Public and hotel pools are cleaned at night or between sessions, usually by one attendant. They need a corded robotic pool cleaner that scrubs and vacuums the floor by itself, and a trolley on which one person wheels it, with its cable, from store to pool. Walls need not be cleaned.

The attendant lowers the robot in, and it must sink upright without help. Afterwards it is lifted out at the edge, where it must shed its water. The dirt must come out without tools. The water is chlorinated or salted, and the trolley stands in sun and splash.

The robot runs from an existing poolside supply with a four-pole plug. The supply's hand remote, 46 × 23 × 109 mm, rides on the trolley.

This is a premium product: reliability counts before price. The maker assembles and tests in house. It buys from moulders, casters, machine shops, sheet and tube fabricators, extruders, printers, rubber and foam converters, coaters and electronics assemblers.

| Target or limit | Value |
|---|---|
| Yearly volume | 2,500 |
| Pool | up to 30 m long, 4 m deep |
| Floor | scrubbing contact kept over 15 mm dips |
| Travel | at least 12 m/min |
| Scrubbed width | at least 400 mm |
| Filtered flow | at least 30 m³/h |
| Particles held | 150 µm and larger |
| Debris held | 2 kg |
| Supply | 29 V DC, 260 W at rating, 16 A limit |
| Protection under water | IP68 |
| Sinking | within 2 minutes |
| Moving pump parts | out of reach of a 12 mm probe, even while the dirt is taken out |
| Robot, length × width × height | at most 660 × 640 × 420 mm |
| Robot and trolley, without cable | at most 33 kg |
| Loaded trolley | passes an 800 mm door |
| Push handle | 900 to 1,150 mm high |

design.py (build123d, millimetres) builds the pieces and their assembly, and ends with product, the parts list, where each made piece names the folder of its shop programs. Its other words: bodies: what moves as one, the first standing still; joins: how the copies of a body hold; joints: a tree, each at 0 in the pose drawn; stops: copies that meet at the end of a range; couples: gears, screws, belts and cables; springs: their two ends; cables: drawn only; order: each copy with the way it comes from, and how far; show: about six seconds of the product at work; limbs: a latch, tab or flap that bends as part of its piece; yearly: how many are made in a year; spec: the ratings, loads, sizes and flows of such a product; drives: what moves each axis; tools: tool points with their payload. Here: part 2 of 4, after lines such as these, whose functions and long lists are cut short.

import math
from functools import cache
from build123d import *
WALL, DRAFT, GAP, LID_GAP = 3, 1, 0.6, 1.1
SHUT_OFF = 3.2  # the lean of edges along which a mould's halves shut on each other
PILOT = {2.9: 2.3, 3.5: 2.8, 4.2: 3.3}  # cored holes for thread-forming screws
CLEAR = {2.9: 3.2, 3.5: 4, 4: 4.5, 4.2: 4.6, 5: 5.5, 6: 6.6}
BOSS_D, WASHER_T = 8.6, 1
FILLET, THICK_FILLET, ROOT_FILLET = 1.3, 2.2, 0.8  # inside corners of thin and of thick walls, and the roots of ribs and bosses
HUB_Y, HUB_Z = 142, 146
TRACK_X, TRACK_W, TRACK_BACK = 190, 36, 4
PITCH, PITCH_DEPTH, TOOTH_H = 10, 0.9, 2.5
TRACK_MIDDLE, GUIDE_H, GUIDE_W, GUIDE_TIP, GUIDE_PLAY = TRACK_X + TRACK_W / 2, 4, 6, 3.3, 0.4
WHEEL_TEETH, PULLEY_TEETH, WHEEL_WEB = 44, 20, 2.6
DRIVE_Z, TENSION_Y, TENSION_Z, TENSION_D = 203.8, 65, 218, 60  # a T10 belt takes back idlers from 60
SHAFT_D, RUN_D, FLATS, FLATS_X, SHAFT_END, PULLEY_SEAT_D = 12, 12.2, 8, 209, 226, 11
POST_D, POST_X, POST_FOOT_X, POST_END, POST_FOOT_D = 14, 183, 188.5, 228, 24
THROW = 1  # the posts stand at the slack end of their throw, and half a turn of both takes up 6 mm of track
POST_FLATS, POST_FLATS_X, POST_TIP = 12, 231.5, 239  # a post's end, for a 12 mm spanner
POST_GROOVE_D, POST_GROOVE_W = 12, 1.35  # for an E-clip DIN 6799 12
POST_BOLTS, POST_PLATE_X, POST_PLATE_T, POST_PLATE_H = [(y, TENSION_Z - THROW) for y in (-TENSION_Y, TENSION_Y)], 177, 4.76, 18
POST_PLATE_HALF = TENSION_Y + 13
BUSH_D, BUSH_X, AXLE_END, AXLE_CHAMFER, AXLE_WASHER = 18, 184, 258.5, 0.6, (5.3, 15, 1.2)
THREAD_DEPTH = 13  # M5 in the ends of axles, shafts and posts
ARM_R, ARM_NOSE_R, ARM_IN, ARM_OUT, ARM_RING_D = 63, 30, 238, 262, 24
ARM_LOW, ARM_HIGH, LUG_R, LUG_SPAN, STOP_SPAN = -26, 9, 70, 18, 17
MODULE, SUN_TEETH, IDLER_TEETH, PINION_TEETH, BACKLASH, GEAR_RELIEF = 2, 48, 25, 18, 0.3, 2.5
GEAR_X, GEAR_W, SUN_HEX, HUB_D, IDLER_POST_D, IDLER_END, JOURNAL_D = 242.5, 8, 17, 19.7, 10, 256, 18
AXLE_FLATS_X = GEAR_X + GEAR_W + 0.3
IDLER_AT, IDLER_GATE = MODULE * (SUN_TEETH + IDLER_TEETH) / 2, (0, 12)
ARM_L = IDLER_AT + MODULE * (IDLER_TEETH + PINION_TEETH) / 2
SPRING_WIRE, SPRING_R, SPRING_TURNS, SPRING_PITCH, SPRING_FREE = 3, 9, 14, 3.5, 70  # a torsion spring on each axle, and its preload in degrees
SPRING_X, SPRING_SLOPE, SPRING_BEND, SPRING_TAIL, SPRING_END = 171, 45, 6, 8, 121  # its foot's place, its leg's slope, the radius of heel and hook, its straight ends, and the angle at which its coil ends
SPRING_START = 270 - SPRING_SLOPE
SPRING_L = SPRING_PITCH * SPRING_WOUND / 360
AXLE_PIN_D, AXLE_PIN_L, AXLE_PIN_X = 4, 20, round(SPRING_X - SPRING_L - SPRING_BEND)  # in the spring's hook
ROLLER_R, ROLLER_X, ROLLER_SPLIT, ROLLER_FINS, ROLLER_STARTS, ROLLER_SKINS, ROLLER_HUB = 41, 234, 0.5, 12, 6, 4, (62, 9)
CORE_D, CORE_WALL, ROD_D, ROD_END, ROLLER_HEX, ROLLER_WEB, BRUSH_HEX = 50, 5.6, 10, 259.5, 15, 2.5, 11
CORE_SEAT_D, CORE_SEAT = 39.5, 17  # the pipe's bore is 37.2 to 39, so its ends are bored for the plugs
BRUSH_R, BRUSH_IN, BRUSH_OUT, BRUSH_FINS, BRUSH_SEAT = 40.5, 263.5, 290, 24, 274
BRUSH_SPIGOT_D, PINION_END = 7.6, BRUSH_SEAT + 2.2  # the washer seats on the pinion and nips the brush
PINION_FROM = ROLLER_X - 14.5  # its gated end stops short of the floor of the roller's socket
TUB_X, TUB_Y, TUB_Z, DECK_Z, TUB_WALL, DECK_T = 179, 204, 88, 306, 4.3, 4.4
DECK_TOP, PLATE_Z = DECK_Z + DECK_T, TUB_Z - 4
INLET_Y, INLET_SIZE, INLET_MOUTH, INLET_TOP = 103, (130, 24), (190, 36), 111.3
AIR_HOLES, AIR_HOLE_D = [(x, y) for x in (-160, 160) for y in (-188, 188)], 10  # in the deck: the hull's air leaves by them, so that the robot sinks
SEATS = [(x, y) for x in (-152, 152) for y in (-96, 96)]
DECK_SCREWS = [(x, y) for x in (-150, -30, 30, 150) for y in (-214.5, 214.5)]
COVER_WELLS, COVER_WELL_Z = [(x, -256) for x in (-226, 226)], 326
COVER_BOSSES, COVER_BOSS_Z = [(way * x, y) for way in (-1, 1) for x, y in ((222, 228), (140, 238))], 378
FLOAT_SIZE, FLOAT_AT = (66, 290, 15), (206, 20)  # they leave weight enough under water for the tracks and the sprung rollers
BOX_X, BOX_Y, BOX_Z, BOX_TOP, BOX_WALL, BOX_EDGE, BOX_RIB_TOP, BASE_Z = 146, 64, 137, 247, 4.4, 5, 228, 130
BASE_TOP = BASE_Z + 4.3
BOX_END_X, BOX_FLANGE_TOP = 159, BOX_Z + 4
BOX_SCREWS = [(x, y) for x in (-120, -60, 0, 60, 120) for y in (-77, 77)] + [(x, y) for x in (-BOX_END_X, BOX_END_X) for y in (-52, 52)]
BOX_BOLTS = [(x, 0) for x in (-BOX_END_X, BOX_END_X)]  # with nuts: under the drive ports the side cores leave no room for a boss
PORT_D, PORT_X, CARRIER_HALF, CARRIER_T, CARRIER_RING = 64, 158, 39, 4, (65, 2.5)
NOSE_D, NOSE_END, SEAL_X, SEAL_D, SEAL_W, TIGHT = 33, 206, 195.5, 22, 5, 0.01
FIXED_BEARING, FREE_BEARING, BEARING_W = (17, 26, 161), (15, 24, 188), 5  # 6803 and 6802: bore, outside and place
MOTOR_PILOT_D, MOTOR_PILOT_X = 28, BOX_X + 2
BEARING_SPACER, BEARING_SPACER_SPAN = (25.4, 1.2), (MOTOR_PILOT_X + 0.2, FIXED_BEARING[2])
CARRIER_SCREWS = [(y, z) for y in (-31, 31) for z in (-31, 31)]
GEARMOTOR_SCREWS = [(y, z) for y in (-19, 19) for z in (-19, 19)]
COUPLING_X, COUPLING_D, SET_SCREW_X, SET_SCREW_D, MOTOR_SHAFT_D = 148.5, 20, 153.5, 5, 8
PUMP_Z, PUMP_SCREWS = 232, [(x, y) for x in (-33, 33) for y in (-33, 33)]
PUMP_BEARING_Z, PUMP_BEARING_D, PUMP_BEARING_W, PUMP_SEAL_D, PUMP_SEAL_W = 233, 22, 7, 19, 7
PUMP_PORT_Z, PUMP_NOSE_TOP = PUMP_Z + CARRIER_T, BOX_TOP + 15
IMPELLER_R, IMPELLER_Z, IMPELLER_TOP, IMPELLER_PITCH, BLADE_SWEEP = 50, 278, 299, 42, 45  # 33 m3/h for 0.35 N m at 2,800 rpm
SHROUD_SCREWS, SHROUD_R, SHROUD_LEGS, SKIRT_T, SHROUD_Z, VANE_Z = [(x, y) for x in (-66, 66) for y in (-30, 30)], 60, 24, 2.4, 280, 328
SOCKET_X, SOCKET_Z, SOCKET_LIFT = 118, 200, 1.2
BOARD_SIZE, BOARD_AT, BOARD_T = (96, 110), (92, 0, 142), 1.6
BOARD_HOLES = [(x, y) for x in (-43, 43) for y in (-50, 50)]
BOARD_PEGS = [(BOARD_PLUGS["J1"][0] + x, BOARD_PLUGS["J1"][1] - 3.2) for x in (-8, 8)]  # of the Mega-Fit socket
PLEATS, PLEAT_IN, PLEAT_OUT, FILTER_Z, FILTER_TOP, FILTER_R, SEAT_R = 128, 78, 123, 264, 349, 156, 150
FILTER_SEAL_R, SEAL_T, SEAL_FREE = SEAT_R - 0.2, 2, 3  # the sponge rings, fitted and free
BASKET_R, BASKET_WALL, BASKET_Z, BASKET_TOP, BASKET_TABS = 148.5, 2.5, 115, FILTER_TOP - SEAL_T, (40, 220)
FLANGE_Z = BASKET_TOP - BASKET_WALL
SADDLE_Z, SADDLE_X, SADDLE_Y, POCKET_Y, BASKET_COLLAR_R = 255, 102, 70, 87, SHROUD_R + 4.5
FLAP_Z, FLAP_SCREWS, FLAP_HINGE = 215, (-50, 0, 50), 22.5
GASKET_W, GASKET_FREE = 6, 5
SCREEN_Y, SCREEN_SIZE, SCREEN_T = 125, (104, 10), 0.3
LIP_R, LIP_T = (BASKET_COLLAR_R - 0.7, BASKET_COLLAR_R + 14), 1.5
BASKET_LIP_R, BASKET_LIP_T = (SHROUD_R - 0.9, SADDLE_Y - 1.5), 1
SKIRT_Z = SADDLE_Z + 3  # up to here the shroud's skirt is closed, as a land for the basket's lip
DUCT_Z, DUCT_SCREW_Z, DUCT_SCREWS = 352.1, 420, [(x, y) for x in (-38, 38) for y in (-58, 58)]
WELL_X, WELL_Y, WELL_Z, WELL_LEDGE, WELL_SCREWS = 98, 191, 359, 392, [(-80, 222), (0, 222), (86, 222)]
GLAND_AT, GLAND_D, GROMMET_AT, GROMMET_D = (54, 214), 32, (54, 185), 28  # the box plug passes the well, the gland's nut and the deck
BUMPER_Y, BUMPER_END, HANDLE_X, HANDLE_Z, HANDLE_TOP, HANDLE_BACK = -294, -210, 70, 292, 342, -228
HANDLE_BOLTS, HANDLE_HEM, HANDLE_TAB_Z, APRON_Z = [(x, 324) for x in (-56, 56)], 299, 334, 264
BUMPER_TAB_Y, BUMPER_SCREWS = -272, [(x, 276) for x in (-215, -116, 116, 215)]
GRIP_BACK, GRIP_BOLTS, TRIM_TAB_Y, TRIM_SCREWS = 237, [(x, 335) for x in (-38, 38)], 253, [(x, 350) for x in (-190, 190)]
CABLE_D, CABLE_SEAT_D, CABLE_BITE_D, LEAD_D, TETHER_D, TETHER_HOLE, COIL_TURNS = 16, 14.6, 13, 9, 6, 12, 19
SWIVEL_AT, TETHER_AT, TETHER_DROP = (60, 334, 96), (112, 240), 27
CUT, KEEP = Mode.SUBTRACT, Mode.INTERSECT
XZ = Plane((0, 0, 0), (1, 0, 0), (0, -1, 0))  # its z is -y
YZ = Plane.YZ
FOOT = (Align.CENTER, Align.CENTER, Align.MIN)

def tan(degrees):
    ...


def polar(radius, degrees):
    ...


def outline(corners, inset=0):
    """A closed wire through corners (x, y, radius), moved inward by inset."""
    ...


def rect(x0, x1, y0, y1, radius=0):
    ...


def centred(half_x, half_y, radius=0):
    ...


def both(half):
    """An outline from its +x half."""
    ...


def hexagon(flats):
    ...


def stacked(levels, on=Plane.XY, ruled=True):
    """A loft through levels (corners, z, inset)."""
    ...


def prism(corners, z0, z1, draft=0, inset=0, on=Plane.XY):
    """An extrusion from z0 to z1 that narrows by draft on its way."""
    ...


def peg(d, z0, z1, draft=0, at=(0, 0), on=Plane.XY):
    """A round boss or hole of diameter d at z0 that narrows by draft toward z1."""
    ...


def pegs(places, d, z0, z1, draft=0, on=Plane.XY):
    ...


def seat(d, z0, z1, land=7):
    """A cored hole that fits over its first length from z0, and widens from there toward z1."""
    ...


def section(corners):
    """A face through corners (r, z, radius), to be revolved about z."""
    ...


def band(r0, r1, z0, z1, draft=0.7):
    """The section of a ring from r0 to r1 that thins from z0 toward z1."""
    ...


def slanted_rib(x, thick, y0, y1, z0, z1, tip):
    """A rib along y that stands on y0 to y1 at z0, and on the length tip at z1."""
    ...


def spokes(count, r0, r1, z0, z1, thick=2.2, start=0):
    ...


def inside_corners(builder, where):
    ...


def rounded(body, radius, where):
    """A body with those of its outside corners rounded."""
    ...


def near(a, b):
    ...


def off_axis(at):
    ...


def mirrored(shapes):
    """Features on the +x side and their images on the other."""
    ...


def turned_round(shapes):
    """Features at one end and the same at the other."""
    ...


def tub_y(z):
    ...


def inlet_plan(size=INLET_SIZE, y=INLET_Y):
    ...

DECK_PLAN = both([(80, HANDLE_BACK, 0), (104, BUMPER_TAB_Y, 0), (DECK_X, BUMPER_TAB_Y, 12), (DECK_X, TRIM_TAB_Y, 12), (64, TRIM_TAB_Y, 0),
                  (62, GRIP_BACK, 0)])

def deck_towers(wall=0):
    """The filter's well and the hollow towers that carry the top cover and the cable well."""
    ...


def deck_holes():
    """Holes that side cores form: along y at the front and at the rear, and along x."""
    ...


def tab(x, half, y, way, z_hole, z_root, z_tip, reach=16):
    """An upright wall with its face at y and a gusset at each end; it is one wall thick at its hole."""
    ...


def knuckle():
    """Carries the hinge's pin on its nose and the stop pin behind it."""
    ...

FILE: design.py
def make_deck():
    half = NOSE_D / 2 + 0.2
    with BuildPart() as deck:
        add(prism(DECK_PLAN, DECK_Z, DECK_TOP))
        add(deck_towers() + pegs(COVER_WELLS, BOSS_D, COVER_WELL_Z, DECK_Z + 1, -DRAFT))
        add(tab(0, 72, HANDLE_BACK, 1, HANDLE_BOLTS[0][1], DECK_Z + 1, HANDLE_TAB_Z) + tab(0, 52, GRIP_BACK, -1, GRIP_BOLTS[0][1], DECK_Z + 1, 345))
        add([s for x, z in BUMPER_SCREWS for s in tab(x, 11, BUMPER_TAB_Y, 1, z, DECK_Z + 1, z - 8, 46 if abs(x) < TUB_X else 16)])
        add([s for x, z in TRIM_SCREWS for s in tab(x, 11, TRIM_TAB_Y, -1, z, DECK_Z + 1, z + 8)])
        add(mirrored([prism(rect(x - 1.2, x + 1.2, HANDLE_BACK + 1, HANDLE_BACK + 8), DECK_Z + 1, HANDLE_TAB_Z, 0.6) for x in (6, 36)]))
        add(mirrored([slanted_rib(x, 2.8, BUMPER_TAB_Y + 3, -140, DECK_Z + 1, HANDLE_TAB_Z - 1, (-238, -196)) for x in (107, 116, 125)]))  # bear the handle's pull
        add(prism(rect(-108, 108, HANDLE_BACK + 0.4, HANDLE_BACK + 3.8), DECK_Z + 1, APRON_Z, 0.6))  # carries the back of the handle's pocket on downward
        add(mirrored([knuckle()]))
        tongue = stacked([(rect(178.9, 183, -half - 1.8, half + 1.8), DECK_Z + 1, 0), (rect(179.9, 182, -half, half), DRIVE_Z + 6, 0)])
        add(mirrored([tongue - peg(2 * half + 0.2, 170, 190, at=(0, DRIVE_Z), on=YZ)]))
        add(turned_round([prism(rect(-165, 165, tub_y(DECK_Z) - TUB_WALL - 2.7, tub_y(DECK_Z) - TUB_WALL - 0.4), DECK_Z + 1, DECK_Z - 6, DRAFT)]))
        add([Rot(0, 0, a) * prism(rect(SEAT_R + 2.5, 215, -1.1, 1.1), DECK_Z + 1, DECK_Z + 15, DRAFT) for a in (50, 130)])
        cores = deck_towers(WALL)
        add([core.cut(*pegs(WELL_SCREWS, BOSS_D - 1, WELL_Z - 12, WELL_Z, -DRAFT)) for core in cores], mode=CUT)
        front, rear, pins = deck_holes()
        add(front + rear + mirrored(pins) + pegs(DECK_SCREWS, CLEAR[4.2], DECK_Z, DECK_TOP), mode=CUT)
        add([peg(GROMMET_D, DECK_Z, DECK_TOP, at=GROMMET_AT), peg(TETHER_HOLE, DECK_Z, DECK_TOP, at=TETHER_AT)], mode=CUT)
        add(pegs(AIR_HOLES, AIR_HOLE_D, DECK_Z, DECK_TOP, -DRAFT), mode=CUT)
        add(pegs(COVER_BOSSES, CLEAR[4.2], COVER_BOSS_Z - WALL, COVER_BOSS_Z) + pegs(WELL_SCREWS, PILOT[4.2], WELL_Z - 12, WELL_Z)
            + pegs(COVER_WELLS, PILOT[4.2], COVER_WELL_Z, DECK_TOP), mode=CUT)
    return deck.part


def make_float():
    with BuildPart() as block:
        Box(*FLOAT_SIZE, align=FOOT)
    return block.part


# Motor unit
def box_body(wall=0):
    body = prism(centred(BOX_X, BOX_Y, 10), BOX_TOP - wall, BOX_Z - wall, -DRAFT, wall * (1 - tan(DRAFT)))
    return rounded(body, max(BOX_EDGE - wall, THICK_FILLET), lambda at: near(at.Z, BOX_TOP - wall))


def port_features():
    collar = peg(PORT_D + 9.6, PORT_X, BOX_X - 1.5, -0.6, (0, DRIVE_Z), YZ)
    return [collar, *pegs([(y, DRIVE_Z + z) for y, z in CARRIER_SCREWS], BOSS_D, PORT_X, BOX_X - 1.5, -0.6, YZ)]


def socket_place():
    return Location((SOCKET_X, BOX_Y + tan(DRAFT) * (BOX_TOP - SOCKET_Z), SOCKET_Z), (DRAFT - 90, 0, 0))


def socket_hole():
    return peg(20.3, 6 - BOX_Y, -BOX_Y - 60, at=(SOCKET_X, SOCKET_Z), on=XZ)


def port_bore():
    return peg(PORT_D, PORT_X, 138, 0.55, (0, DRIVE_Z), YZ)


def make_motor_box():
    with BuildPart() as box:
        add(box_body())
        add(prism(centred(BOX_X + 19, BOX_Y + 19, 22), BOX_Z, BOX_FLANGE_TOP, DRAFT))
        fillet(inside_corners(box, lambda at: near(at.Z, BOX_FLANGE_TOP)), THICK_FILLET)
        add(pegs(BOX_SCREWS, 7.6, BOX_Z + 14, BOX_Z + 1, -DRAFT) + pegs(PUMP_SCREWS, BOSS_D, BOX_TOP + 3, BOX_TOP - 1, -DRAFT) + mirrored(port_features()))
        add(turned_round([slanted_rib(x, 2.8, BOX_Y, BOX_Y + 15, BOX_Z + 1, BOX_RIB_TOP, (BOX_Y - 1, BOX_Y + 2)) for x in (-90, -30, 30, 90)]))
        hanging = pegs(PUMP_SCREWS, BOSS_D, PUMP_PORT_Z, BOX_TOP, -DRAFT) + pegs(SHROUD_SCREWS, BOSS_D, BOX_TOP - 14, BOX_TOP, -DRAFT)
        add(box_body(BOX_WALL).cut(*hanging, peg(PORT_D + 9.6, PUMP_PORT_Z, BOX_TOP, -DRAFT)), mode=CUT)
        fillet(inside_corners(box, lambda at: not near(at.Z, BOX_RIB_TOP)), ROOT_FILLET)
        add(peg(PORT_D, PUMP_PORT_Z, BOX_TOP, 0.55), mode=CUT)
        add(mirrored([port_bore(), *pegs([(y, DRIVE_Z + z) for y, z in CARRIER_SCREWS], PILOT[4.2], PORT_X, BOX_X + 1.5, on=YZ)]), mode=CUT)
        add(pegs(BOX_SCREWS, PILOT[3.5], BOX_Z, BOX_Z + 14) + pegs(PUMP_SCREWS, PILOT[4.2], PUMP_PORT_Z, BOX_TOP)
            + pegs(SHROUD_SCREWS, PILOT[4.2], BOX_TOP, BOX_TOP - 11.5), mode=CUT)
        add([socket_hole(), *pegs(BOX_BOLTS, CLEAR[4], BOX_Z, BOX_FLANGE_TOP)], mode=CUT)
    return box.part


CORD_PATH, CORD_D, GROOVE_W = centred(BOX_X + 3, BOX_Y + 3, 13), 3.5, 4.6


def board_screws():
    return [(BOARD_AT[0] + x, BOARD_AT[1] + y) for x, y in BOARD_HOLES]


def make_box_base():
    with BuildPart() as base:
        add([prism(centred(BOX_X + 19, BOX_Y + 19, 22), BASE_TOP, BASE_Z, DRAFT), *pegs(SEATS, 18, BASE_TOP, BASE_Z, DRAFT)])
        add([prism(rect(x - 9, x + 9, *sorted((y, 0.7 * y))), BASE_TOP, BASE_Z, DRAFT, 0.1) for x, y in SEATS])
        for inset in (-GROOVE_W / 2 - 2, GROOVE_W / 2):  # the walls of the cord's groove
            add(prism(CORD_PATH, BASE_TOP, BOX_Z, inset=inset) - prism(CORD_PATH, BASE_TOP, BOX_Z, inset=inset + 2))
        add(pegs(BOX_SCREWS + BOX_BOLTS, 8, BASE_TOP, BOX_Z) + pegs(board_screws(), 6.4, BOARD_AT[2], BASE_TOP, -DRAFT))
        pilot = centred(BOX_X - 2.8, BOX_Y - 2.8, 7.2)  # leads the base into the box before the cord is squeezed
        add(stacked([(pilot, BASE_TOP, 0), (pilot, BOX_Z + 2, 0.1), (pilot, BOX_Z + 4.5, 0.9)]) - prism(pilot, BASE_TOP, BOX_Z + 4.5, -DRAFT, 2.2))
        add([prism(rect(x - 1.1, x + 1.1, -60, 60), BASE_TOP, BOX_Z + 1.5, DRAFT) for x in (-120, -80, -40, 0, 40, 92)])
        add(pegs(BOX_SCREWS, CLEAR[3.5], BASE_Z, BOX_Z) + pegs(BOX_BOLTS, CLEAR[4], BASE_Z, BOX_Z) + pegs(SEATS, CLEAR[4.2], BASE_Z, BASE_TOP)
            + pegs(board_screws(), PILOT[2.9], BOARD_AT[2], BASE_TOP - 1), mode=CUT)
    return base.part


def carrier_flange(face, way):
    """A carrier's flange with its face at face, and the spigot that enters the box's port the given way; between them lies the O-ring's groove."""
    spigot, groove, cord = PORT_D / 2 - 0.3, CARRIER_RING[0] / 2 + 0.5, CARRIER_RING[1]
    tip, floor = face + way * (PORT_X - BOX_X), face - way * 0.76 * cord
    flange = prism(centred(CARRIER_HALF, CARRIER_HALF, 8), face, face - way * CARRIER_T, 3)
    ring = section([(spigot - 3.6, face), (spigot, face), (spigot - 0.3, tip - way * 0.6), (spigot - 0.8, tip), (spigot - 3, tip)])
    return flange.fuse(Solid.revolve(ring, 360, Axis.Z)) - Solid.revolve(band(groove, groove + 1.4 * cord, face, floor, 3), 360, Axis.Z)


def cored(seats):
    """The tapered holes that the die leaves for seats (diameter, mouth, floor)."""
    return [peg(d - 0.6, mouth, floor, 1.5 if abs(floor - mouth) > 15 else 2.5) for d, mouth, floor in seats]


FIXED_END, FREE_END = FIXED_BEARING[2] + BEARING_W, FREE_BEARING[2] + BEARING_W
DRIVE_SEATS = [(MOTOR_PILOT_D + 0.05, BOX_X, MOTOR_PILOT_X + 0.2), (FIXED_BEARING[1] + 0.01, MOTOR_PILOT_X + 0.2, FIXED_END),
               (FREE_BEARING[1] + 0.01, FIXED_END, FREE_END + 0.5), (SEAL_D, NOSE_END, SEAL_X)]
PUMP_SEATS = [(PUMP_BEARING_D - TIGHT, PUMP_Z, PUMP_BEARING_Z + PUMP_BEARING_W), (PUMP_SEAL_D, PUMP_NOSE_TOP, BOX_TOP)]


def lead_in(d, mouth, floor, wide=0.4):
    return peg(d + 2 * wide, mouth, mouth + math.copysign(2, floor - mouth), 20)


def shaft_carrier_blank():
    top = PORT_X + CARRIER_T
    with BuildPart() as carrier:
        add(carrier_flange(PORT_X, -1))
        add([peg(NOSE_D - 0.6, top, NOSE_END, 2.2), peg(MOTOR_PILOT_D + 4, BOX_X, PORT_X, -3), *pegs(GEARMOTOR_SCREWS, 7.2, BOX_X, PORT_X, -3)])
        add([Rot(0, 0, a) * stacked([(rect(14, 35, -1.4, 1.4), top, 0), (rect(14, 17, -1, 1), 172, 0)]) for a in (0, 90, 180, 270)])
        add([*cored(DRIVE_SEATS), peg(17, FREE_END, SEAL_X, 3), *(lead_in(*bore, wide) for bore, wide in zip(DRIVE_SEATS[1:], (0.4, 0.2, 0.4)))], mode=CUT)
        add(pegs(CARRIER_SCREWS, CLEAR[4.2], PORT_X, top, -3) + pegs(GEARMOTOR_SCREWS, PILOT[3.5] + 0.45, BOX_X, BOX_X + 11, 1.5), mode=CUT)
    return carrier.part


def make_shaft_carrier():
    """The gearmotor is screwed to it, and gives its heat through it to the water."""
    with BuildPart() as carrier:
        add(shaft_carrier_blank())
        add([peg(*bore) for bore in DRIVE_SEATS], mode=CUT)  # seats of the gearhead's pilot, a 6803, a 6802 and two 12 x 22 x 5 seals
    return carrier.part


def pump_carrier_blank():
    with BuildPart() as carrier:
        add(carrier_flange(PUMP_PORT_Z, 1))
        revolve(section([(0, PUMP_PORT_Z), (14.2, PUMP_PORT_Z), (12.6, PUMP_BEARING_Z + 12), (12, PUMP_NOSE_TOP), (0, PUMP_NOSE_TOP)]), Axis.Z)
        add([Rot(0, 0, 45 * k) * prism(rect(12, 29.5, -1.5, 1.5), PUMP_PORT_Z, BOX_TOP - 1, 3) for k in range(8)])
        add([*cored(PUMP_SEATS), *(lead_in(*bore) for bore in PUMP_SEATS), peg(16.4, PUMP_BEARING_Z + PUMP_BEARING_W, BOX_TOP, 3)], mode=CUT)
        add(pegs(PUMP_SCREWS, CLEAR[4.2], PUMP_PORT_Z, PUMP_Z, -3), mode=CUT)
    return carrier.part


def make_pump_carrier():
    """Lies on the pump motor's flange; its finned nose stands through the box into the impeller's inflow, and cools the motor."""
    with BuildPart() as carrier:
        add(pump_carrier_blank())
        add([peg(*bore) for bore in PUMP_SEATS], mode=CUT)  # seats of the 608 bearing and two 8 x 19 x 7 seals
    return carrier.part


def make_bearing_spacer():
    """Between the gearhead and the fixed bearing's outer ring; the key reaches the set screw through its hole."""
    with BuildPart() as spacer:
        add(straight_tube(*BEARING_SPACER, *BEARING_SPACER_SPAN))
        add(peg(CLEAR[5], 0, 20, at=(0, SET_SCREW_X), on=YZ), mode=CUT)
    return spacer.part


def two_flats(across, z0, z1, draft=0):
    return [prism(rect(-12, 12, *sorted((way * across / 2, way * 12))), z0, z1, draft) for way in (-1, 1)]


def tapped_hole(z, way, d=5):
    """A tapped blind hole that opens at z and runs the given way, with the pilot drill's run-on."""
    tip = THREAD_DEPTH + 3 + 0.42 * d * tan(31)
    return section([(0, z), (d / 2, z), (d / 2, z + way * THREAD_DEPTH), (0.42 * d, z + way * THREAD_DEPTH), (0.42 * d, z + way * (THREAD_DEPTH + 3)),
                    (0, z + way * tip)])


# The shaft steps down outward: each bearing is pressed over its own seat only, and the seals' lips pass clear of the flats and up a cone onto their land.
GROUND_SEATS = [(FIXED_BEARING[0], FIXED_BEARING[2], FIXED_END), (FREE_BEARING[0], FREE_BEARING[2], FREE_END), (SHAFT_D, FREE_END + 1, NOSE_END + 0.5)]
COUPLING_DEPTH = 9.5

def drive_shaft_profile(stock=0):
    """From the coupling to the pulley's end, with stock left on what is ground."""
    corners = [(COUPLING_D / 2 - 0.5, COUPLING_X), (COUPLING_D / 2, COUPLING_X + 0.5)]
    for (d, start, end), (step, cone) in zip(GROUND_SEATS, ((0.2, 1), (0.3, 1), ((SHAFT_D - PULLEY_SEAT_D) / 2, 2))):
        if corners[-1][1] < start:
            corners.append((corners[-1][0], start))
        corners += [(d / 2 + stock, start), (d / 2 + stock, end - stock * cone / step), (d / 2 - step, end + cone)]
    return corners + [(PULLEY_SEAT_D / 2, SHAFT_END - 1), (PULLEY_SEAT_D / 2 - 0.6, SHAFT_END)]


def make_drive_shaft():
    floor = COUPLING_X + COUPLING_DEPTH
    with BuildPart() as shaft:
        revolve(section([(0, COUPLING_X), *drive_shaft_profile(), (0, SHAFT_END)]), Axis.Z)
        revolve(tapped_hole(SHAFT_END, -1), Axis.Z, mode=CUT)
        add([peg(MOTOR_SHAFT_D, COUPLING_X, floor), peg(SET_SCREW_D, 0, 12, at=(0, SET_SCREW_X), on=YZ),
             *two_flats(FLATS, FLATS_X, SHAFT_END)], mode=CUT)
    return shaft.part


def blade_z(angle):
    """The height of a blade's middle, so far behind its leading edge."""
    return IMPELLER_Z + 3 + IMPELLER_PITCH * angle / 360


def blade_levels(thick):
    """Cross sections of one blade, from its leading edge up to its trailing edge; it turns anticlockwise from above, which tightens its screw."""
    levels = []
    for k in range(7):
        angle, half = BLADE_SWEEP * k / 6, thick / 2 * (1 - 0.45 * abs(k - 3) ** 2 / 9)
        side = [(15.5, half + 1.8, 0), (16.7, half + 1.8, 0), (17.2, half, FILLET), (IMPELLER_R, half, 0)]  # the root blends into the hub
        levels.append(Rot(0, 0, -angle) * XZ.location * outline([(r, blade_z(angle) + way * z, radius) for way in (1, -1) for r, z, radius in side[::way]]))
    return levels


def make_impeller():
    top = IMPELLER_TOP
    with BuildPart() as impeller:
        revolve(section([(0, top), (14, top, 2), (16.7, top - 2.5, 2), (17, IMPELLER_Z), (14.8, IMPELLER_Z), (14.4, top - 2.8, 1), (6.9, top - 2.8),
                         (6.7, IMPELLER_Z), (0, IMPELLER_Z)]), Axis.Z)
        blade = Solid.make_loft(blade_levels(3))
        add([Rot(0, 0, a) * blade for a in (0, 120, 240)] + spokes(3, 6, 15.5, top - 2, IMPELLER_Z + 3))
        fillet(inside_corners(impeller, lambda at: off_axis(at) < 15 and at.Z > IMPELLER_Z + 4), ROOT_FILLET)
        add([seat(MOTOR_SHAFT_D + 0.1, top - 3, IMPELLER_Z, 4) - prism(rect(3.02, 6, -6, 6), top - 3, IMPELLER_Z, 0.55),
             peg(CLEAR[4], top - 3, top)], mode=CUT)
    return impeller.part


def make_pump_shroud():
    bore = IMPELLER_R + 1.2
    with BuildPart() as shroud:
        revolve(section([(bore + 0.5, SHROUD_Z), (bore + 3.4, SHROUD_Z), (bore + 2.6, DUCT_Z - 0.6), (bore + 0.3, DUCT_Z - 0.6),
                         (bore, VANE_Z)]), Axis.Z)
        top = SHROUD_R - tan(SHUT_OFF) * (SHROUD_Z + 3 - BOX_TOP)
        skirt = Solid.revolve(section([(SHROUD_R - SKIRT_T, BOX_TOP), (SHROUD_R, BOX_TOP), (top, SHROUD_Z + 3), (top - SKIRT_T, SHROUD_Z + 3)]), 360, Axis.Z)
        legs = spokes(SHROUD_LEGS, 40, 70, BOX_TOP + 1, SHROUD_Z + 4, 4)  # the water comes in between them, and no finger does
        add(skirt & peg(140, BOX_TOP, SKIRT_Z).fuse(*legs))
        rib = stacked([(rect(bore + 1.7, top - 0.6, -1.6, 1.6), SHROUD_Z, 0), (rect(bore + 1.8, bore + 3.4, -1, 1), 330, 0)])
        add([Rot(0, 0, 360 * k / SHROUD_LEGS) * rib for k in range(SHROUD_LEGS)])  # each ties the upper end of a leg to the ring, so that none can be bent aside
        add([peg(12, VANE_Z, 346, DRAFT), *spokes(6, 3, bore + 1.5, VANE_Z, 346, 2)])  # stator vanes
        revolve([band(r - 0.9, r + 0.9, VANE_Z, VANE_Z + 7) for r in (17, 28.5, 40)], Axis.Z)  # finger guard
        for x, y in SHROUD_SCREWS:
            add(Rot(0, 0, math.degrees(math.atan2(y, x))) * prism([(SHROUD_R - 2, -7), (79, -6.5, 6), (79, 6.5, 6), (SHROUD_R - 2, 7)], BOX_TOP, BOX_TOP + WALL, DRAFT))
        add([peg(7.5, 346, VANE_Z + 2.5, DRAFT), *pegs(SHROUD_SCREWS, CLEAR[4.2], BOX_TOP, BOX_TOP + WALL)], mode=CUT)
    return shroud.part


def make_control_board():
    with BuildPart() as board:
        extrude(Face(outline(centred(BOARD_SIZE[0] / 2, BOARD_SIZE[1] / 2))), BOARD_T)
        add(pegs(BOARD_HOLES, 3.2, 0, BOARD_T) + pegs(BOARD_PEGS, 3, 0, BOARD_T), mode=CUT)
    return board.part


# Filter basket and cartridge. The water rises through the basket's two chimneys, drops its grit beside them and passes the pleats inward;
# a lip under the basket shuts the pump's inlet off from the hull, which floods and drains freely.
@cache
def basket_body(wall=0):
    """A bucket that sits astride the motor box, and between the arms' axles."""
    hollow = lambda plan, z: prism(plan, z + wall, BASKET_Z - 1, -0.6, -wall)
    arched = lambda plan, z: rounded(hollow(plan, z), FILLET + wall, lambda at: near(at.Z, z + wall))
    saddle = both([(SADDLE_X, -SADDLE_Y, 7), (SADDLE_X, -200, 0), (200, -200, 0), (200, 200, 0), (SADDLE_X, 200, 0), (SADDLE_X, SADDLE_Y, 7)])
    ledge = (hollow if wall else arched)(centred(200, POCKET_Y), FLAP_Z - BASKET_WALL)  # flat on top, where the flaps lie
    plan = [(x, POCKET_Y, 0) if wall and y < INLET_Y else (x, y, r) for x, y, r in inlet_plan()]  # a chimney's walls run into the pocket's
    chimneys = turned_round([prism(plan, FLAP_Z, BASKET_Z - 1, -0.6, -wall)])
    steps = turned_round([arched(rect(-200, 200, HUB_Y - SHAFT_D / 2 - 1.5, 200), HUB_Z + SHAFT_D)])
    return peg(2 * (BASKET_R - wall), BASKET_TOP, BASKET_Z + wall, 0.7).cut(arched(saddle, SADDLE_Z), ledge, *chimneys, *steps)


def basket_cove():
    """The blend under the basket's flange: it is longer down the wall than across, where the seal lies."""
    r, foot = BASKET_R - 0.1, FLANGE_Z - 2 * FILLET
    with BuildSketch(XZ) as cove:
        with BuildLine():
            Bezier((r, foot), (r, FLANGE_Z), (FILTER_SEAL_R, FLANGE_Z))
            Polyline((FILTER_SEAL_R, FLANGE_Z), (FILTER_SEAL_R, BASKET_TOP), (r - 1, BASKET_TOP), (r - 1, foot), (r, foot))
        make_face()
    return cove.sketch


def make_filter_basket():
    screws, bore = [(x, way * (INLET_Y - FLAP_HINGE)) for x in FLAP_SCREWS for way in (-1, 1)], BASKET_COLLAR_R - BASKET_WALL
    with BuildPart() as basket:
        add(rounded(basket_body(), BASKET_WALL, lambda at: BASKET_Z + 1 < at.Z < FLANGE_Z))  # the foot stays flat for the gaskets
        add([peg(2 * FILTER_R, FLANGE_Z, BASKET_TOP), *(Rot(0, 0, a) * prism(rect(SEAT_R, 174, -18, 18, 8), FLANGE_Z, BASKET_TOP) for a in BASKET_TABS)])
        revolve(basket_cove(), Axis.Z)
        add(pegs(screws, 7.4, FLAP_Z - 12.5, FLAP_Z - 1, -DRAFT))
        add(rounded(basket_body(BASKET_WALL), FILLET, lambda at: at.Z < FLANGE_Z), mode=CUT)
        add(peg(2 * BASKET_COLLAR_R + 0.2, SADDLE_Z, FILTER_Z, DRAFT))
        fillet(inside_corners(basket, lambda at: near(at.Z, SADDLE_Z + BASKET_WALL)), FILLET)
        fillet(inside_corners(basket, lambda at: near(at.Z, FLAP_Z - BASKET_WALL)), ROOT_FILLET)
        add([peg(2 * bore, SADDLE_Z, FILTER_Z, -DRAFT), *pegs(screws, PILOT[3.5] + 0.1, FLAP_Z, FLAP_Z - 10.5, 0.6)], mode=CUT)
        drains = [rect(x - 4.5, x + 4.5, SCREEN_Y - 3, SCREEN_Y + 3, 2) for x in range(-42, 43, 12)]
        add(turned_round([prism(drain, BASKET_Z, BASKET_Z + BASKET_WALL, 3) for drain in drains]), mode=CUT)
    return basket.part


SCREEN_PLAN, GASKET_BORE = centred(SCREEN_SIZE[0] / 2, SCREEN_SIZE[1] / 2, 4), inlet_plan(y=0)
GASKET_PLAN = centred(INLET_SIZE[0] / 2 + GASKET_W, INLET_SIZE[1] / 2 + GASKET_W, 4 + GASKET_W)


def make_basket_screen():
    """100 micron mesh over the drains of a pocket."""
    with BuildPart() as screen:
        extrude(Face(outline(SCREEN_PLAN)), SCREEN_T)
    return screen.part


def make_inlet_gasket():
    with BuildPart() as gasket:
        extrude(Face(outline(GASKET_PLAN), [outline(GASKET_BORE)]), GASKET_FREE, dir=(0, 0, 1))
    return gasket.part


def make_filter_base():
    with BuildPart() as cap:
        revolve(band(BASKET_COLLAR_R + 0.7, PLEAT_OUT + 3, FILTER_Z, FILTER_Z - WALL, 2), Axis.Z)
        for r in (PLEAT_IN - 3, PLEAT_OUT + 0.8):  # walls of the potting trough
            revolve(band(r, r + 2.2, FILTER_Z, FILTER_Z + 8), Axis.Z)
        add(spokes(24, PLEAT_IN - 10, PLEAT_IN - 1, FILTER_Z, FILTER_TOP - 9, 3.4))  # the core, which bears the pleats against the suction
    return cap.part


def make_filter_top():
    with BuildPart() as cap:
        revolve(band(IMPELLER_R + 4.3, FILTER_R, FILTER_TOP, FILTER_TOP + WALL), Axis.Z)
        for r in (PLEAT_IN - 3, PLEAT_OUT + 0.8):  # walls of the potting trough
            revolve(band(r, r + 2.2, FILTER_TOP, FILTER_TOP - 8), Axis.Z)
        grip = centred(7, 45, 6.5)
        with Locations((-105, 0), (105, 0)):
            add(rounded(prism(grip, FILTER_TOP + 1, FILTER_TOP + 26, 2), FILLET + 2.5, lambda at: at.Z > FILTER_TOP + 25))
            add(prism(grip, FILTER_TOP, FILTER_TOP + 23.5, 2, 2.5), mode=CUT)
        fillet(inside_corners(cap, lambda at: at.Z > FILTER_TOP + 1), FILLET)
    return cap.part


def make_filter_seal():
    with BuildPart() as seal:
        revolve(band(FILTER_SEAL_R, FILTER_R, 0, SEAL_FREE, 0), Axis.Z)
    return seal.part


def make_filter_lip():
    """Wipes on the basket's collar, so that no water passes the pleats by."""
    with BuildPart() as lip:
        revolve(band(*LIP_R, 0, LIP_T, 0), Axis.Z)
    return lip.part


def make_basket_lip():
    """Bonded under the basket's saddle. It wipes on the shroud's skirt, so that the pump draws nothing from the hull."""
    with BuildPart() as lip:
        revolve(band(*BASKET_LIP_R, 0, BASKET_LIP_T, 0), Axis.Z)
    return lip.part


# Tracks and wheels
def pitch_radius(teeth):
    return teeth * PITCH / (2 * math.pi)


@cache
def track_line():
    """The pitch line from the pulley's top backward: arcs (centre, signed radius, angle from, sweep), each followed by a straight."""
    wheel, back = pitch_radius(WHEEL_TEETH), TENSION_D / 2 + TRACK_BACK - PITCH_DEPTH
    pulley = (Vector(0, DRIVE_Z), pitch_radius(PULLEY_TEETH))
    rounds = [pulley, (Vector(TENSION_Y, TENSION_Z), -back), (Vector(HUB_Y, HUB_Z), wheel), (Vector(-HUB_Y, HUB_Z), wheel),
              (Vector(-TENSION_Y, TENSION_Z), -back), pulley]
    normals = [90.0]
    for (a, ra), (b, rb) in zip(rounds, rounds[1:]):
        run = b - a
        normals.append(math.degrees(math.atan2(run.Y, run.X) + math.acos((ra - rb) / run.length)))
    normals.append(90.0)
    return [(centre, r, a, -((a - b) % 360) if r > 0 else (b - a) % 360) for (centre, r), a, b in zip(rounds, normals, normals[1:])]


def track_spot(arc, share, out=0):
    centre, r, start, sweep = arc
    return centre + Vector(*polar(r + out, start + share * sweep))


@cache
def track_teeth():
    """For each tooth: its place on the pitch line, the outward direction there, and the arc that it lies on, if any."""
    arcs, runs = track_line(), []
    for k, arc in enumerate(arcs):
        runs.append((abs(arc[1] * math.radians(arc[3])), k, True))
        if k + 1 < len(arcs):
            runs.append(((track_spot(arcs[k + 1], 0) - track_spot(arc, 1)).length, k, False))
    whole = sum(run[0] for run in runs)
    teeth, count = [], round(whole / PITCH)
    for n in range(count):
        left = whole * n / count
        for length, k, curved in runs:
            if left <= length:
                break
            left -= length
        arc, share = arcs[k], left / length
        spot = track_spot(arc, share) if curved else track_spot(arc, 1) * (1 - share) + track_spot(arcs[k + 1], 0) * share
        teeth.append((spot, arc[2] + arc[3] * (share if curved else 1), k if curved else None))
    return teeth


def wheel_phase(end):
    """The angle of a groove in the wheel at that end, so that it takes the track's teeth."""
    angles = [angle for _, angle, arc in track_teeth() if arc == (2 if end > 0 else 3)]
    return angles[len(angles) // 2]


def track_loop(out, z=0):
    """The closed line that lies so far outside the pitch line."""
    arcs = track_line()
    edges = [Edge.make_three_point_arc(*(track_spot(arc, share, out) for share in (0, 0.5, 1))) for arc in arcs]
    edges += [Edge.make_line(track_spot(a, 1, out), track_spot(b, 0, out)) for a, b in zip(arcs, arcs[1:])]
    return Wire(edges).moved(Pos(0, 0, z))


def track():
    tooth = [(-2.6, 0), (-1.7, TOOTH_H), (1.7, TOOTH_H), (2.6, 0)]
    inside = [spot + Vector(*polar(along, angle - 90)) - Vector(*polar(PITCH_DEPTH + deep, angle)) for spot, angle, _ in track_teeth()
              for along, deep in tooth]
    side = (TRACK_W - GUIDE_TIP) / 2
    with BuildPart() as belt:
        extrude(Face(track_loop(TRACK_BACK - PITCH_DEPTH), [Wire.make_polygon(inside)]), TRACK_W, dir=(0, 0, 1))
        extrude(Face(track_loop(0, side), [track_loop(-PITCH_DEPTH - GUIDE_H, side)]), GUIDE_TIP, dir=(0, 0, 1))
    return belt.part


def guide_groove(teeth, reach=2):
    """The groove for the track's guide, carried on so far beyond the teeth."""
    r, top, tip = pitch_radius(teeth) - PITCH_DEPTH, GUIDE_W / 2 + GUIDE_PLAY, GUIDE_TIP / 2 + GUIDE_PLAY / 2
    flank = [(r - GUIDE_H - GUIDE_PLAY, tip, 0.6), (r + 0.5, top + 0.2, 0), (r + reach, top + 0.2, 0)]
    return Solid.revolve(section([(u, TRACK_MIDDLE + way * v, radius) for way in (1, -1) for u, v, radius in flank[::way]]), 360, Axis.Z)


def wheel_hollow(teeth, face):
    """What is cored from one face of a toothed wheel, down to the web under the guide's groove."""
    r, way = pitch_radius(teeth) - PITCH_DEPTH - TOOTH_H - 3, math.copysign(1, face - TRACK_MIDDLE)
    web = TRACK_MIDDLE + way * WHEEL_WEB / 2
    return Solid.revolve(section([(0, face), (r, face), (r - 0.25, web, 4), (0, web)]), 360, Axis.Z)


def toothed(teeth, z0, z1, first=0):
    """A T10 wheel with a tooth space at the angle first; it has draft both ways from the guide's groove."""
    levels = []
    for z in (z0, TRACK_MIDDLE, z1):
        less = 0.03 + tan(0.55) * abs(z - TRACK_MIDDLE)
        r = pitch_radius(teeth) - PITCH_DEPTH - less
        space = [(r, -3.3 - less), (r - TOOTH_H - 0.4, -1.9 - less), (r - TOOTH_H - 0.4, 1.9 + less), (r, 3.3 + less)]
        levels.append(([polar(radius, first + 360 * k / teeth + math.degrees(along / r)) for k in range(teeth) for radius, along in space], z, 0))
    return stacked(levels) - guide_groove(teeth)


WHEEL_FACE = BUSH_X + 2.4


def track_wheel_blank():
    face, end, rim = WHEEL_FACE, TRACK_X + TRACK_W + 1, pitch_radius(WHEEL_TEETH) - PITCH_DEPTH - GUIDE_H - 1
    with BuildPart() as wheel:
        add(toothed(WHEEL_TEETH, face, end))
        add([wheel_hollow(WHEEL_TEETH, z) for z in (face, end)], mode=CUT)
        add([peg(HUB_D, GEAR_X - 0.2, ARM_IN - 1), prism(hexagon(SUN_HEX - 0.2), GEAR_X - 0.2, GEAR_X + GEAR_W)])
        for hub, top in ((face, face + 4), (ARM_IN - 1, end - 4)):
            add([peg(HUB_D, hub, TRACK_MIDDLE, -0.6), *spokes(8, 9, rim, TRACK_MIDDLE, top, 2.4)])
        fillet(inside_corners(wheel, lambda at: off_axis(at) < rim - 0.3 and face + 5 < at.Z < end - 5), ROOT_FILLET)
        add(peg(RUN_D - 0.4, GEAR_X + GEAR_W, face, 0.6), mode=CUT)
    return wheel.part


def make_track_wheel():
    with BuildPart() as wheel:
        add(track_wheel_blank())
        add(peg(RUN_D, WHEEL_FACE, GEAR_X + GEAR_W), mode=CUT)
    return wheel.part


def make_drive_pulley():
    floor, face, rim = SHAFT_END + 0.5, SHAFT_END + 3.5, pitch_radius(PULLEY_TEETH) - PITCH_DEPTH - GUIDE_H - 1
    with BuildPart() as pulley:
        add(toothed(PULLEY_TEETH, TRACK_X - 1, floor, 90))
        add([wheel_hollow(PULLEY_TEETH, z) for z in (TRACK_X - 1, floor)], mode=CUT)
        add([peg(16, face, TRACK_MIDDLE, -0.6), *spokes(5, 7, rim, TRACK_MIDDLE, floor - 2, 2.4, 90)])
        fillet(inside_corners(pulley, lambda at: off_axis(at) < rim - 0.3 and at.Z < floor - 3), ROOT_FILLET)
        add([seat(PULLEY_SEAT_D + 0.1, floor, FLATS_X).cut(*two_flats(FLATS + 0.04, floor, FLATS_X, 0.55)), peg(CLEAR[5], floor, face),
             peg(PULLEY_SEAT_D + 0.5, FLATS_X, NOSE_END, -12)], mode=CUT)
    return pulley.part


TENSION_SPAN = POST_FOOT_X + 0.3, POST_END - 0.3


def make_tension_roller():
    (z0, z1), r, bore = TENSION_SPAN, TENSION_D / 2, POST_D / 2 + 0.1
    middle = (z0 + z1) / 2
    with BuildPart() as roller:
        revolve(section([(bore, middle), (bore + 0.2, z0), (bore + 2.6, z0), (bore + 2.8, middle - 1.5, FILLET), (r - 2.8, middle - 1.5, FILLET),
                         (r - 2.6, z0), (r - 0.2, z0), (r, middle),
                         (r - 0.2, z1), (r - 2.6, z1), (r - 2.8, middle + 1.5, FILLET), (bore + 2.8, middle + 1.5, FILLET), (bore + 2.6, z1),
                         (bore + 0.2, z1)]), Axis.Z)
    return roller.part


TENSION_POST = [(POST_D / 2 - 0.5, POST_TIP), (POST_D / 2, POST_TIP - 0.5), (POST_D / 2, POST_FOOT_X), (POST_FOOT_D / 2, POST_FOOT_X),
                (POST_FOOT_D / 2, POST_X + 0.5), (POST_FOOT_D / 2 - 0.5, POST_X)]


def make_tension_post():
    """An eccentric: a spanner on its end turns it about its bolt until the track is taut, and the bolt clamps it there."""
    with BuildPart() as post:
        revolve(section([(0, POST_TIP), *TENSION_POST, (0, POST_X)]), Axis.Z)
        revolve(band(POST_GROOVE_D / 2, POST_D, POST_END, POST_END + POST_GROOVE_W, 0), Axis.Z, mode=CUT)
        add([peg(CLEAR[5], POST_X, POST_TIP, at=(-THROW, 0)), *two_flats(POST_FLATS, POST_FLATS_X, POST_TIP)], mode=CUT)
    return post.part


POST_PLATE_HOLES = [(y, z - TENSION_Z) for y, z in POST_BOLTS]
POST_PLATE_PLAN = both([(10, 5, 10), (24, -POST_PLATE_H / 2, 4), (POST_PLATE_HALF, -POST_PLATE_H / 2, 4), (POST_PLATE_HALF, POST_PLATE_H / 2, 4),
                        (16, 5 + POST_PLATE_H, 20)])


def make_post_plate():
    """Inside the hull: the nut of both tension posts' bolts. It arches over the shaft carrier, and ties the wall across the drive's slot."""
    with BuildPart() as plate:
        extrude(Face(outline(POST_PLATE_PLAN)), POST_PLATE_T, dir=(0, 0, 1))
        add(pegs(POST_PLATE_HOLES, 5, 0, POST_PLATE_T), mode=CUT)
    return plate.part


def tapped_rod(d, half):
    with BuildPart() as rod:
        Cylinder(d / 2, 2 * half)
        chamfer(rod.edges().filter_by(GeomType.CIRCLE), AXLE_CHAMFER)
        revolve([tapped_hole(-half, 1), tapped_hole(half, -1)], Axis.Z, mode=CUT)
    return rod.part


def make_arm_axle():
    """Its flats clock both arms to each other and to the spring's pin, and the washers seat on its ends."""
    with BuildPart() as axle:
        add(tapped_rod(SHAFT_D, AXLE_END))
        add([flat for way in (-1, 1) for flat in two_flats(FLATS, way * AXLE_FLATS_X, way * AXLE_END)], mode=CUT)
        add(peg(AXLE_PIN_D, -SHAFT_D, SHAFT_D, at=(0, AXLE_PIN_X), on=XZ), mode=CUT)
    return axle.part


def spring_leg():
    """The line of the spring's foot, which lies on the hull's floor, and of its leg up to the coil."""
    top, floor = Vector(*polar(SPRING_R, SPRING_START), SPRING_X), TUB_Z + TUB_WALL + SPRING_WIRE / 2 - HUB_Z
    heel = Vector(top.X + (top.Y - floor) / tan(SPRING_SLOPE), floor, SPRING_X)
    with BuildLine() as leg:
        FilletPolyline(heel + (SPRING_TAIL + SPRING_BEND * tan(SPRING_SLOPE / 2), 0), heel, top, radius=SPRING_BEND)
    return leg.wire()


def spring_hook():
    """The line of the hook at the coil's other end."""
    with BuildLine() as hook:
        bend = CenterArc((0, SPRING_BEND), SPRING_BEND, -90, 180)
        Line(bend @ 1, bend @ 1 - (SPRING_TAIL, 0))
    return Plane((*polar(SPRING_R, SPRING_END), SPRING_X - SPRING_L), polar(1, SPRING_END - 90), polar(1, SPRING_END)).location * hook.wire()


def make_arm_spring():
    """Inside the hull, round an axle: it presses the roller onto the pool's floor, and winds tighter as the roller rises."""
    coil = Rot(0, 0, SPRING_END) * Helix(SPRING_PITCH, SPRING_L, SPRING_R, (0, 0, SPRING_X - SPRING_L)).edge()
    turns = [coil.trim(k / SPRING_TURNS, (k + 1) / SPRING_TURNS) for k in range(SPRING_TURNS)]
    path = Wire([*spring_leg().edges(), *turns, *spring_hook().edges()])
    with BuildPart() as spring:
        with BuildSketch(Plane(path @ 0, z_dir=path % 0)):
            Circle(SPRING_WIRE / 2)
        sweep(path=path)
    return spring.part


def make_axle_bush():
    """Slips into the chassis; the wheel keeps it in, and its key keeps it from turning."""
    z0, r = BUSH_X - 10, BUSH_D / 2 - 0.15
    with BuildPart() as bush:
        revolve(section([(RUN_D / 2 + 0.06, z0), (r - 0.6, z0), (r - 0.15, z0 + 1), (r, BUSH_X - 5.5), (r, BUSH_X), (13, BUSH_X), (13, BUSH_X + 2),
                         (RUN_D / 2 + 0.5, BUSH_X + 2), (RUN_D / 2 + 0.06, BUSH_X + 1.5), (RUN_D / 2, BUSH_X - 4)]), Axis.Z)
        add(prism(rect(-1.45, 1.45, 8, 12.5), BUSH_X - 1.8, BUSH_X))
    return bush.part


# Arms
def arm_plan():
    """The arm's outline: a large round at the wheel and a small one at the roller, joined by their tangents."""
    lean = math.degrees(math.asin((ARM_R - ARM_NOSE_R) / ARM_L))
    back, nose = (90 + lean) / 2, (90 - lean) / 2
    corners = [(*polar(ARM_R / math.cos(math.radians(back / 2)), 90 - lean + back * k / 2), ARM_R - 0.05) for k in (1, 3, 5, 7)]
    tip = [polar(ARM_NOSE_R / math.cos(math.radians(nose)), a) for a in (-nose, nose)]
    return corners + [(ARM_L + x, y, ARM_NOSE_R - 0.05) for x, y in tip]


def arm_body(wall=0):
    plan, rim = arm_plan(), ARM_IN + WALL
    return stacked([(plan, rim - wall, wall), (plan, ARM_OUT - 3.5 - wall * 0.4, wall + 0.4), (plan, ARM_OUT - wall, wall * 1.4 + 3.4 - wall * 0.9)])


def arm_lugs(wall=0):
    """The two lugs that meet the side panel's stop."""
    near = (ARM_HIGH - ARM_LOW + STOP_SPAN) / 2
    corners = [polar(ARM_R - 4, near), polar(LUG_R, near), polar(LUG_R, near + LUG_SPAN / 2), polar(LUG_R, near + LUG_SPAN),
               polar(ARM_R - 4, near + LUG_SPAN)]
    return [prism([(-x, way * y) for x, y in corners], ARM_IN + WALL - wall, ARM_OUT - 3.8 - wall, 0.6, wall) for way in (-1, 1)]


def arm_slots():
    """Drain slots in the rim, round the roller."""
    return [Pos(ARM_L, 0) * Rot(0, 0, a) * prism(rect(25, 33, -7, 7), ARM_IN + WALL - 1, ARM_IN + WALL + 2.5, 2) for a in (-80, 0, 80)]


def make_arm_cover():
    thrust, floor, ring = AXLE_FLATS_X, ARM_OUT - WALL, ARM_OUT + 1.5
    with BuildPart() as cover:
        add([arm_body(), *arm_lugs()])
        add([arm_body(WALL), *arm_lugs(2.4)], mode=CUT)
        add(peg(ARM_RING_D, ARM_OUT, ring, 25))
        add([peg(19, thrust, floor + 1, -8), peg(16, thrust, floor + 1, -DRAFT, (IDLER_AT, 0))])
        with Locations((ARM_L, 0)):
            add([peg(JOURNAL_D + 5.5, thrust, floor + 1, -DRAFT), *spokes(6, 11, 17, floor + 1, thrust, 2, 30)])
            add(peg(JOURNAL_D + 0.3, thrust, ARM_OUT), mode=CUT)
        fillet(inside_corners(cover, lambda at: at.Z < floor + 0.1 and min(math.hypot(at.X - x, at.Y) for x in (0, IDLER_AT, ARM_L)) < 18), ROOT_FILLET)
        add([peg(SHAFT_D + 0.1, thrust, AXLE_END).cut(*two_flats(FLATS + 0.1, thrust, AXLE_END)), peg(AXLE_WASHER[1] + 0.5, AXLE_END, ring, -5)], mode=CUT)
        with Locations((IDLER_AT, 0)):
            add([peg(IDLER_POST_D, thrust, IDLER_END), peg(CLEAR[4.2], IDLER_END, ARM_OUT), peg(10.4, ARM_OUT, IDLER_END + 2.5, 12)], mode=CUT)
        add(arm_slots(), mode=CUT)
    return cover.part


def make_arm_plate():
    plan, top, thrust = arm_plan(), ARM_IN + WALL, GEAR_X - 0.3
    with BuildPart() as plate:
        add(prism(plan, top, ARM_IN, 4))
        add(prism(plan, top, top + 3, inset=WALL + 0.35) - prism(plan, top, top + 3, inset=WALL + 2.3))
        with Locations((IDLER_AT, 0)):
            add([peg(IDLER_POST_D + 0.1, top, IDLER_END, 0.55), *spokes(6, 4, 9, top, thrust, 2)])
            add(peg(PILOT[4.2] + 0.1, IDLER_END, top, 0.55), mode=CUT)
        with Locations((ARM_L, 0)):
            add([peg(JOURNAL_D + 5.5, thrust, top, -DRAFT), *spokes(6, 11, 17, top, thrust, 2, 30)])
            add(peg(JOURNAL_D + 0.3, ARM_IN, thrust), mode=CUT)
        add(peg(HUB_D + 6, thrust, top, -DRAFT))
        add(peg(HUB_D + 0.3, ARM_IN, thrust), mode=CUT)  # the arm's second bearing, on the wheel's hub
    return plate.part


def involute(teeth):
    """A spur wheel's outline, 20 degrees pressure angle, with a tooth on the x axis."""
    r = MODULE * teeth / 2
    base, root, tip = r * math.cos(math.radians(20)), r - 1.25 * MODULE, r + MODULE
    unwound = lambda radius: math.tan(math.acos(base / radius)) - math.acos(base / radius)
    half = lambda radius: math.degrees((math.pi * MODULE - BACKLASH) / (4 * r) + unwound(r) - unwound(max(radius, base)))
    low, edges = max(base, root + 0.3), []
    flank = [low + (tip - low) * share for share in (0, 0.2, 0.45, 0.72, 1)]
    for k in range(teeth):
        at = lambda radius, way, n=k: polar(radius, 360 * n / teeth + way * half(max(radius, low)))
        edges += [Edge.make_line(at(root, -1), at(low, -1)), Edge.make_spline([at(v, -1) for v in flank]), Edge.make_line(at(tip, -1), at(tip, 1)),
                  Edge.make_spline([at(v, 1) for v in flank[::-1]]), Edge.make_line(at(low, 1), at(root, 1)),
                  Edge.make_line(at(root, 1), at(root, -1, k + 1))]
    return Face(Wire(edges).moved(Pos(0, 0, GEAR_X)))


def gear_reliefs(teeth, hub):
    """Rings cored from both faces, which leave a web in the middle."""
    rim = MODULE * (teeth / 2 - 1.25) - 2.6
    return [band(hub, rim, z, z + way * GEAR_RELIEF, 2) for z, way in ((GEAR_X, 1), (GEAR_X + GEAR_W, -1))]


def make_sun_gear():
    with BuildPart() as gear:
        extrude(involute(SUN_TEETH), GEAR_W, dir=(0, 0, 1))
        revolve(gear_reliefs(SUN_TEETH, 12.4), Axis.Z, mode=CUT)
        add(prism(hexagon(SUN_HEX), GEAR_X, GEAR_X + GEAR_W), mode=CUT)
    return gear.part


def make_idler_gear():
    with BuildPart() as gear:
        extrude(involute(IDLER_TEETH), GEAR_W, dir=(0, 0, 1))
        revolve(gear_reliefs(IDLER_TEETH, 8), Axis.Z, mode=CUT)
        add(peg(3, GEAR_X + GEAR_W, GEAR_X + GEAR_W / 2, -3, IDLER_GATE))  # a pip for the gate, clear of the faces that run
        add(peg(IDLER_POST_D + 0.2, GEAR_X, GEAR_X + GEAR_W), mode=CUT)
    return gear.part

def make_roller_pinion():
    with BuildPart() as pinion:
        extrude(involute(PINION_TEETH), GEAR_W, dir=(0, 0, 1))
        revolve(gear_reliefs(PINION_TEETH, JOURNAL_D / 2), Axis.Z, mode=CUT)
        add([peg(JOURNAL_D, ARM_IN, GEAR_X + GEAR_W), peg(JOURNAL_D, ARM_IN, ROLLER_X, 2), peg(JOURNAL_D, GEAR_X + GEAR_W, BRUSH_IN, 0.55)])
        add([prism(hexagon(ROLLER_HEX), ROLLER_X, PINION_FROM, 0.55), prism(hexagon(BRUSH_HEX), BRUSH_IN, BRUSH_SEAT, 0.55)])
        add(peg(BRUSH_SPIGOT_D, BRUSH_SEAT, PINION_END))
        add([peg(ROD_D + 0.15, ROD_END + 0.5, PINION_FROM, -0.55), peg(PILOT[4.2] + 0.1, PINION_END, ROD_END, 0.55)], mode=CUT)
    return pinion.part


def gear_phases(sun, arm):
    """How the idler and the pinion stand when the sun gear and the arm stand at these angles."""
    idler = arm + 180 + 180 / IDLER_TEETH - (sun - arm) * SUN_TEETH / IDLER_TEETH
    return idler, arm + 180 + 180 / PINION_TEETH - (idler - arm) * IDLER_TEETH / PINION_TEETH


# Rollers and side brushes
CORE_FROM, CORE_TO = ROLLER_SPLIT + ROLLER_WEB, ROLLER_X - ROLLER_HUB[1]
SKIN_L = (CORE_TO - CORE_FROM) / ROLLER_SKINS


def make_roller_tube():
    with BuildPart() as tube:
        revolve(band(CORE_D / 2 - CORE_WALL, CORE_D / 2, CORE_FROM, CORE_TO, 0), Axis.Z)
        for end, way in ((CORE_FROM, 1), (CORE_TO, -1)):
            add([peg(CORE_SEAT_D, end, end + way * CORE_SEAT), peg(CORE_SEAT_D + 1, end, end + way, 45)], mode=CUT)
    return tube.part


def roller_end(rim):
    """An end of a roller tube, with this rim; z = 0 is its outer face. Its windows let the tube flood, so that the roller keeps its weight under water."""
    r, floor = CORE_SEAT_D / 2 - 0.05, rim[-1][1]
    web, tip = floor + ROLLER_WEB, floor - CORE_SEAT + 1.5
    with BuildPart() as plug:
        revolve(section([(r - 2.65, web), *rim, (r, floor, 0.6), (r - 0.15, tip + 1), (r - 0.8, tip), (r - 2.4, tip)]), Axis.Z)
        add(peg(22.8, web, -18, 0.7))
        add([Rot(0, 0, 60 * k) * stacked([(rect(10, r - 1.5, -half, half), z, 0) for half, z in ((1.1, web), (0.9, -17))]) for k in range(6)])
        fillet(inside_corners(plug, lambda at: -16 < at.Z < web - 1), ROOT_FILLET)
        if web < 0:
            add(peg(22.6, web, 0, 0.7))
        add([prism(hexagon(ROLLER_HEX + 0.1), 0, -15.4, 0.55), peg(ROD_D + 0.2, -15, -18)], mode=CUT)
    return plug.part


def make_roller_plug():
    return roller_end([(CORE_D / 2 + 2.8, 0), (CORE_D / 2 + 2.8, -ROLLER_WEB)])


def make_roller_hub():
    """The ringed end toward the arm."""
    r, deep = ROLLER_HUB[0] / 2, ROLLER_HUB[1]
    return roller_end([(r - 5.6, ROLLER_WEB - deep, FILLET), (r - 5.4, 0), (r - 3, 0), (r - 2.8, -3.5, ROOT_FILLET), (r - 0.2, -3.5, 1), (r, -deep)])


@cache
def make_right_hand_skin():
    """A sleeve with lengthwise fins, crossed by ribs that spiral toward the middle of the robot."""
    r, lead = CORE_D / 2 + 2.6, ROLLER_STARTS * SKIN_L / 3
    rib = XZ.location * outline([(r - 1, -1.1), (ROLLER_R, -0.7), (ROLLER_R, 0.7), (r - 1, 1.1)])
    spiral = Solid.make_loft([Pos(0, 0, lead * a / 360) * Rot(0, 0, a) * rib for a in range(-10, 191, 20)])
    fin = prism([(r - 0.5, -1), (ROLLER_R - 0.5, -0.6), (ROLLER_R - 0.5, 0.6), (r - 0.5, 1)], -10, SKIN_L + 10)
    with BuildPart() as sleeve:
        revolve(band(0.978 * CORE_D / 2, r, -10, SKIN_L + 10, 0), Axis.Z)
        add([Rot(0, 0, 15 + 360 * k / ROLLER_FINS) * fin for k in range(ROLLER_FINS)])
        add([Rot(0, 0, 15 + 360 * k / ROLLER_STARTS) * spiral for k in range(ROLLER_STARTS)])
        add(peg(100, 0, SKIN_L), mode=KEEP)
    return sleeve.part


def make_left_hand_skin():
    with BuildPart() as sleeve:
        add(make_right_hand_skin().mirror(XZ))
    return sleeve.part


def make_roller_rod():
    with BuildPart() as rod:
        Cylinder(ROD_D / 2, 2 * ROD_END)
        chamfer(rod.edges().filter_by(GeomType.CIRCLE), 0.5)
    return rod.part


def make_side_brush():
    seat = BRUSH_SEAT + 2.5
    blade = prism([(8, BRUSH_IN), (BRUSH_R, BRUSH_IN), (BRUSH_R - 0.5, BRUSH_OUT - 7, 3), (BRUSH_R - 12, BRUSH_OUT, 8), (20, BRUSH_OUT - 2, 20),
                   (8, seat + 1)], -3, 3, on=XZ)
    fin = blade & prism(rect(0, 50, -0.95, 0.95), BRUSH_IN, BRUSH_OUT + 1, 0.6)
    with BuildPart() as brush:
        revolve(section([(0, BRUSH_IN), (31, BRUSH_IN), (30.5, BRUSH_IN + 2.5), (10.6, BRUSH_IN + 2.5), (10.2, seat + 3), (7, seat + 3), (6.6, seat),
                         (0, seat)]), Axis.Z)
        with PolarLocations(0, BRUSH_FINS):
            add(fin)
        add([prism(hexagon(BRUSH_HEX + 0.1), BRUSH_IN, BRUSH_SEAT, 0.55), peg(BRUSH_SPIGOT_D + 0.2, BRUSH_SEAT, seat)], mode=CUT)
    return brush.part


# Caddy
def bent_tube(corners, d, wall, radius):
    """A tube along straights between the corners, with bends of one radius."""
    with BuildPart() as tube:
        with BuildLine() as path:
            FilletPolyline(*corners, radius=radius)
        with BuildSketch(Plane(corners[0], z_dir=Vector(corners[1]) - Vector(corners[0]))):
            Circle(d / 2)
            Circle(d / 2 - wall, mode=CUT)
        sweep(path=path.wire())
    return tube.part


def straight_tube(d, wall, z0, z1, on=Plane.XY):
    return peg(d, z0, z1, on=on) - peg(d - 2 * wall, z0, z1, on=on)
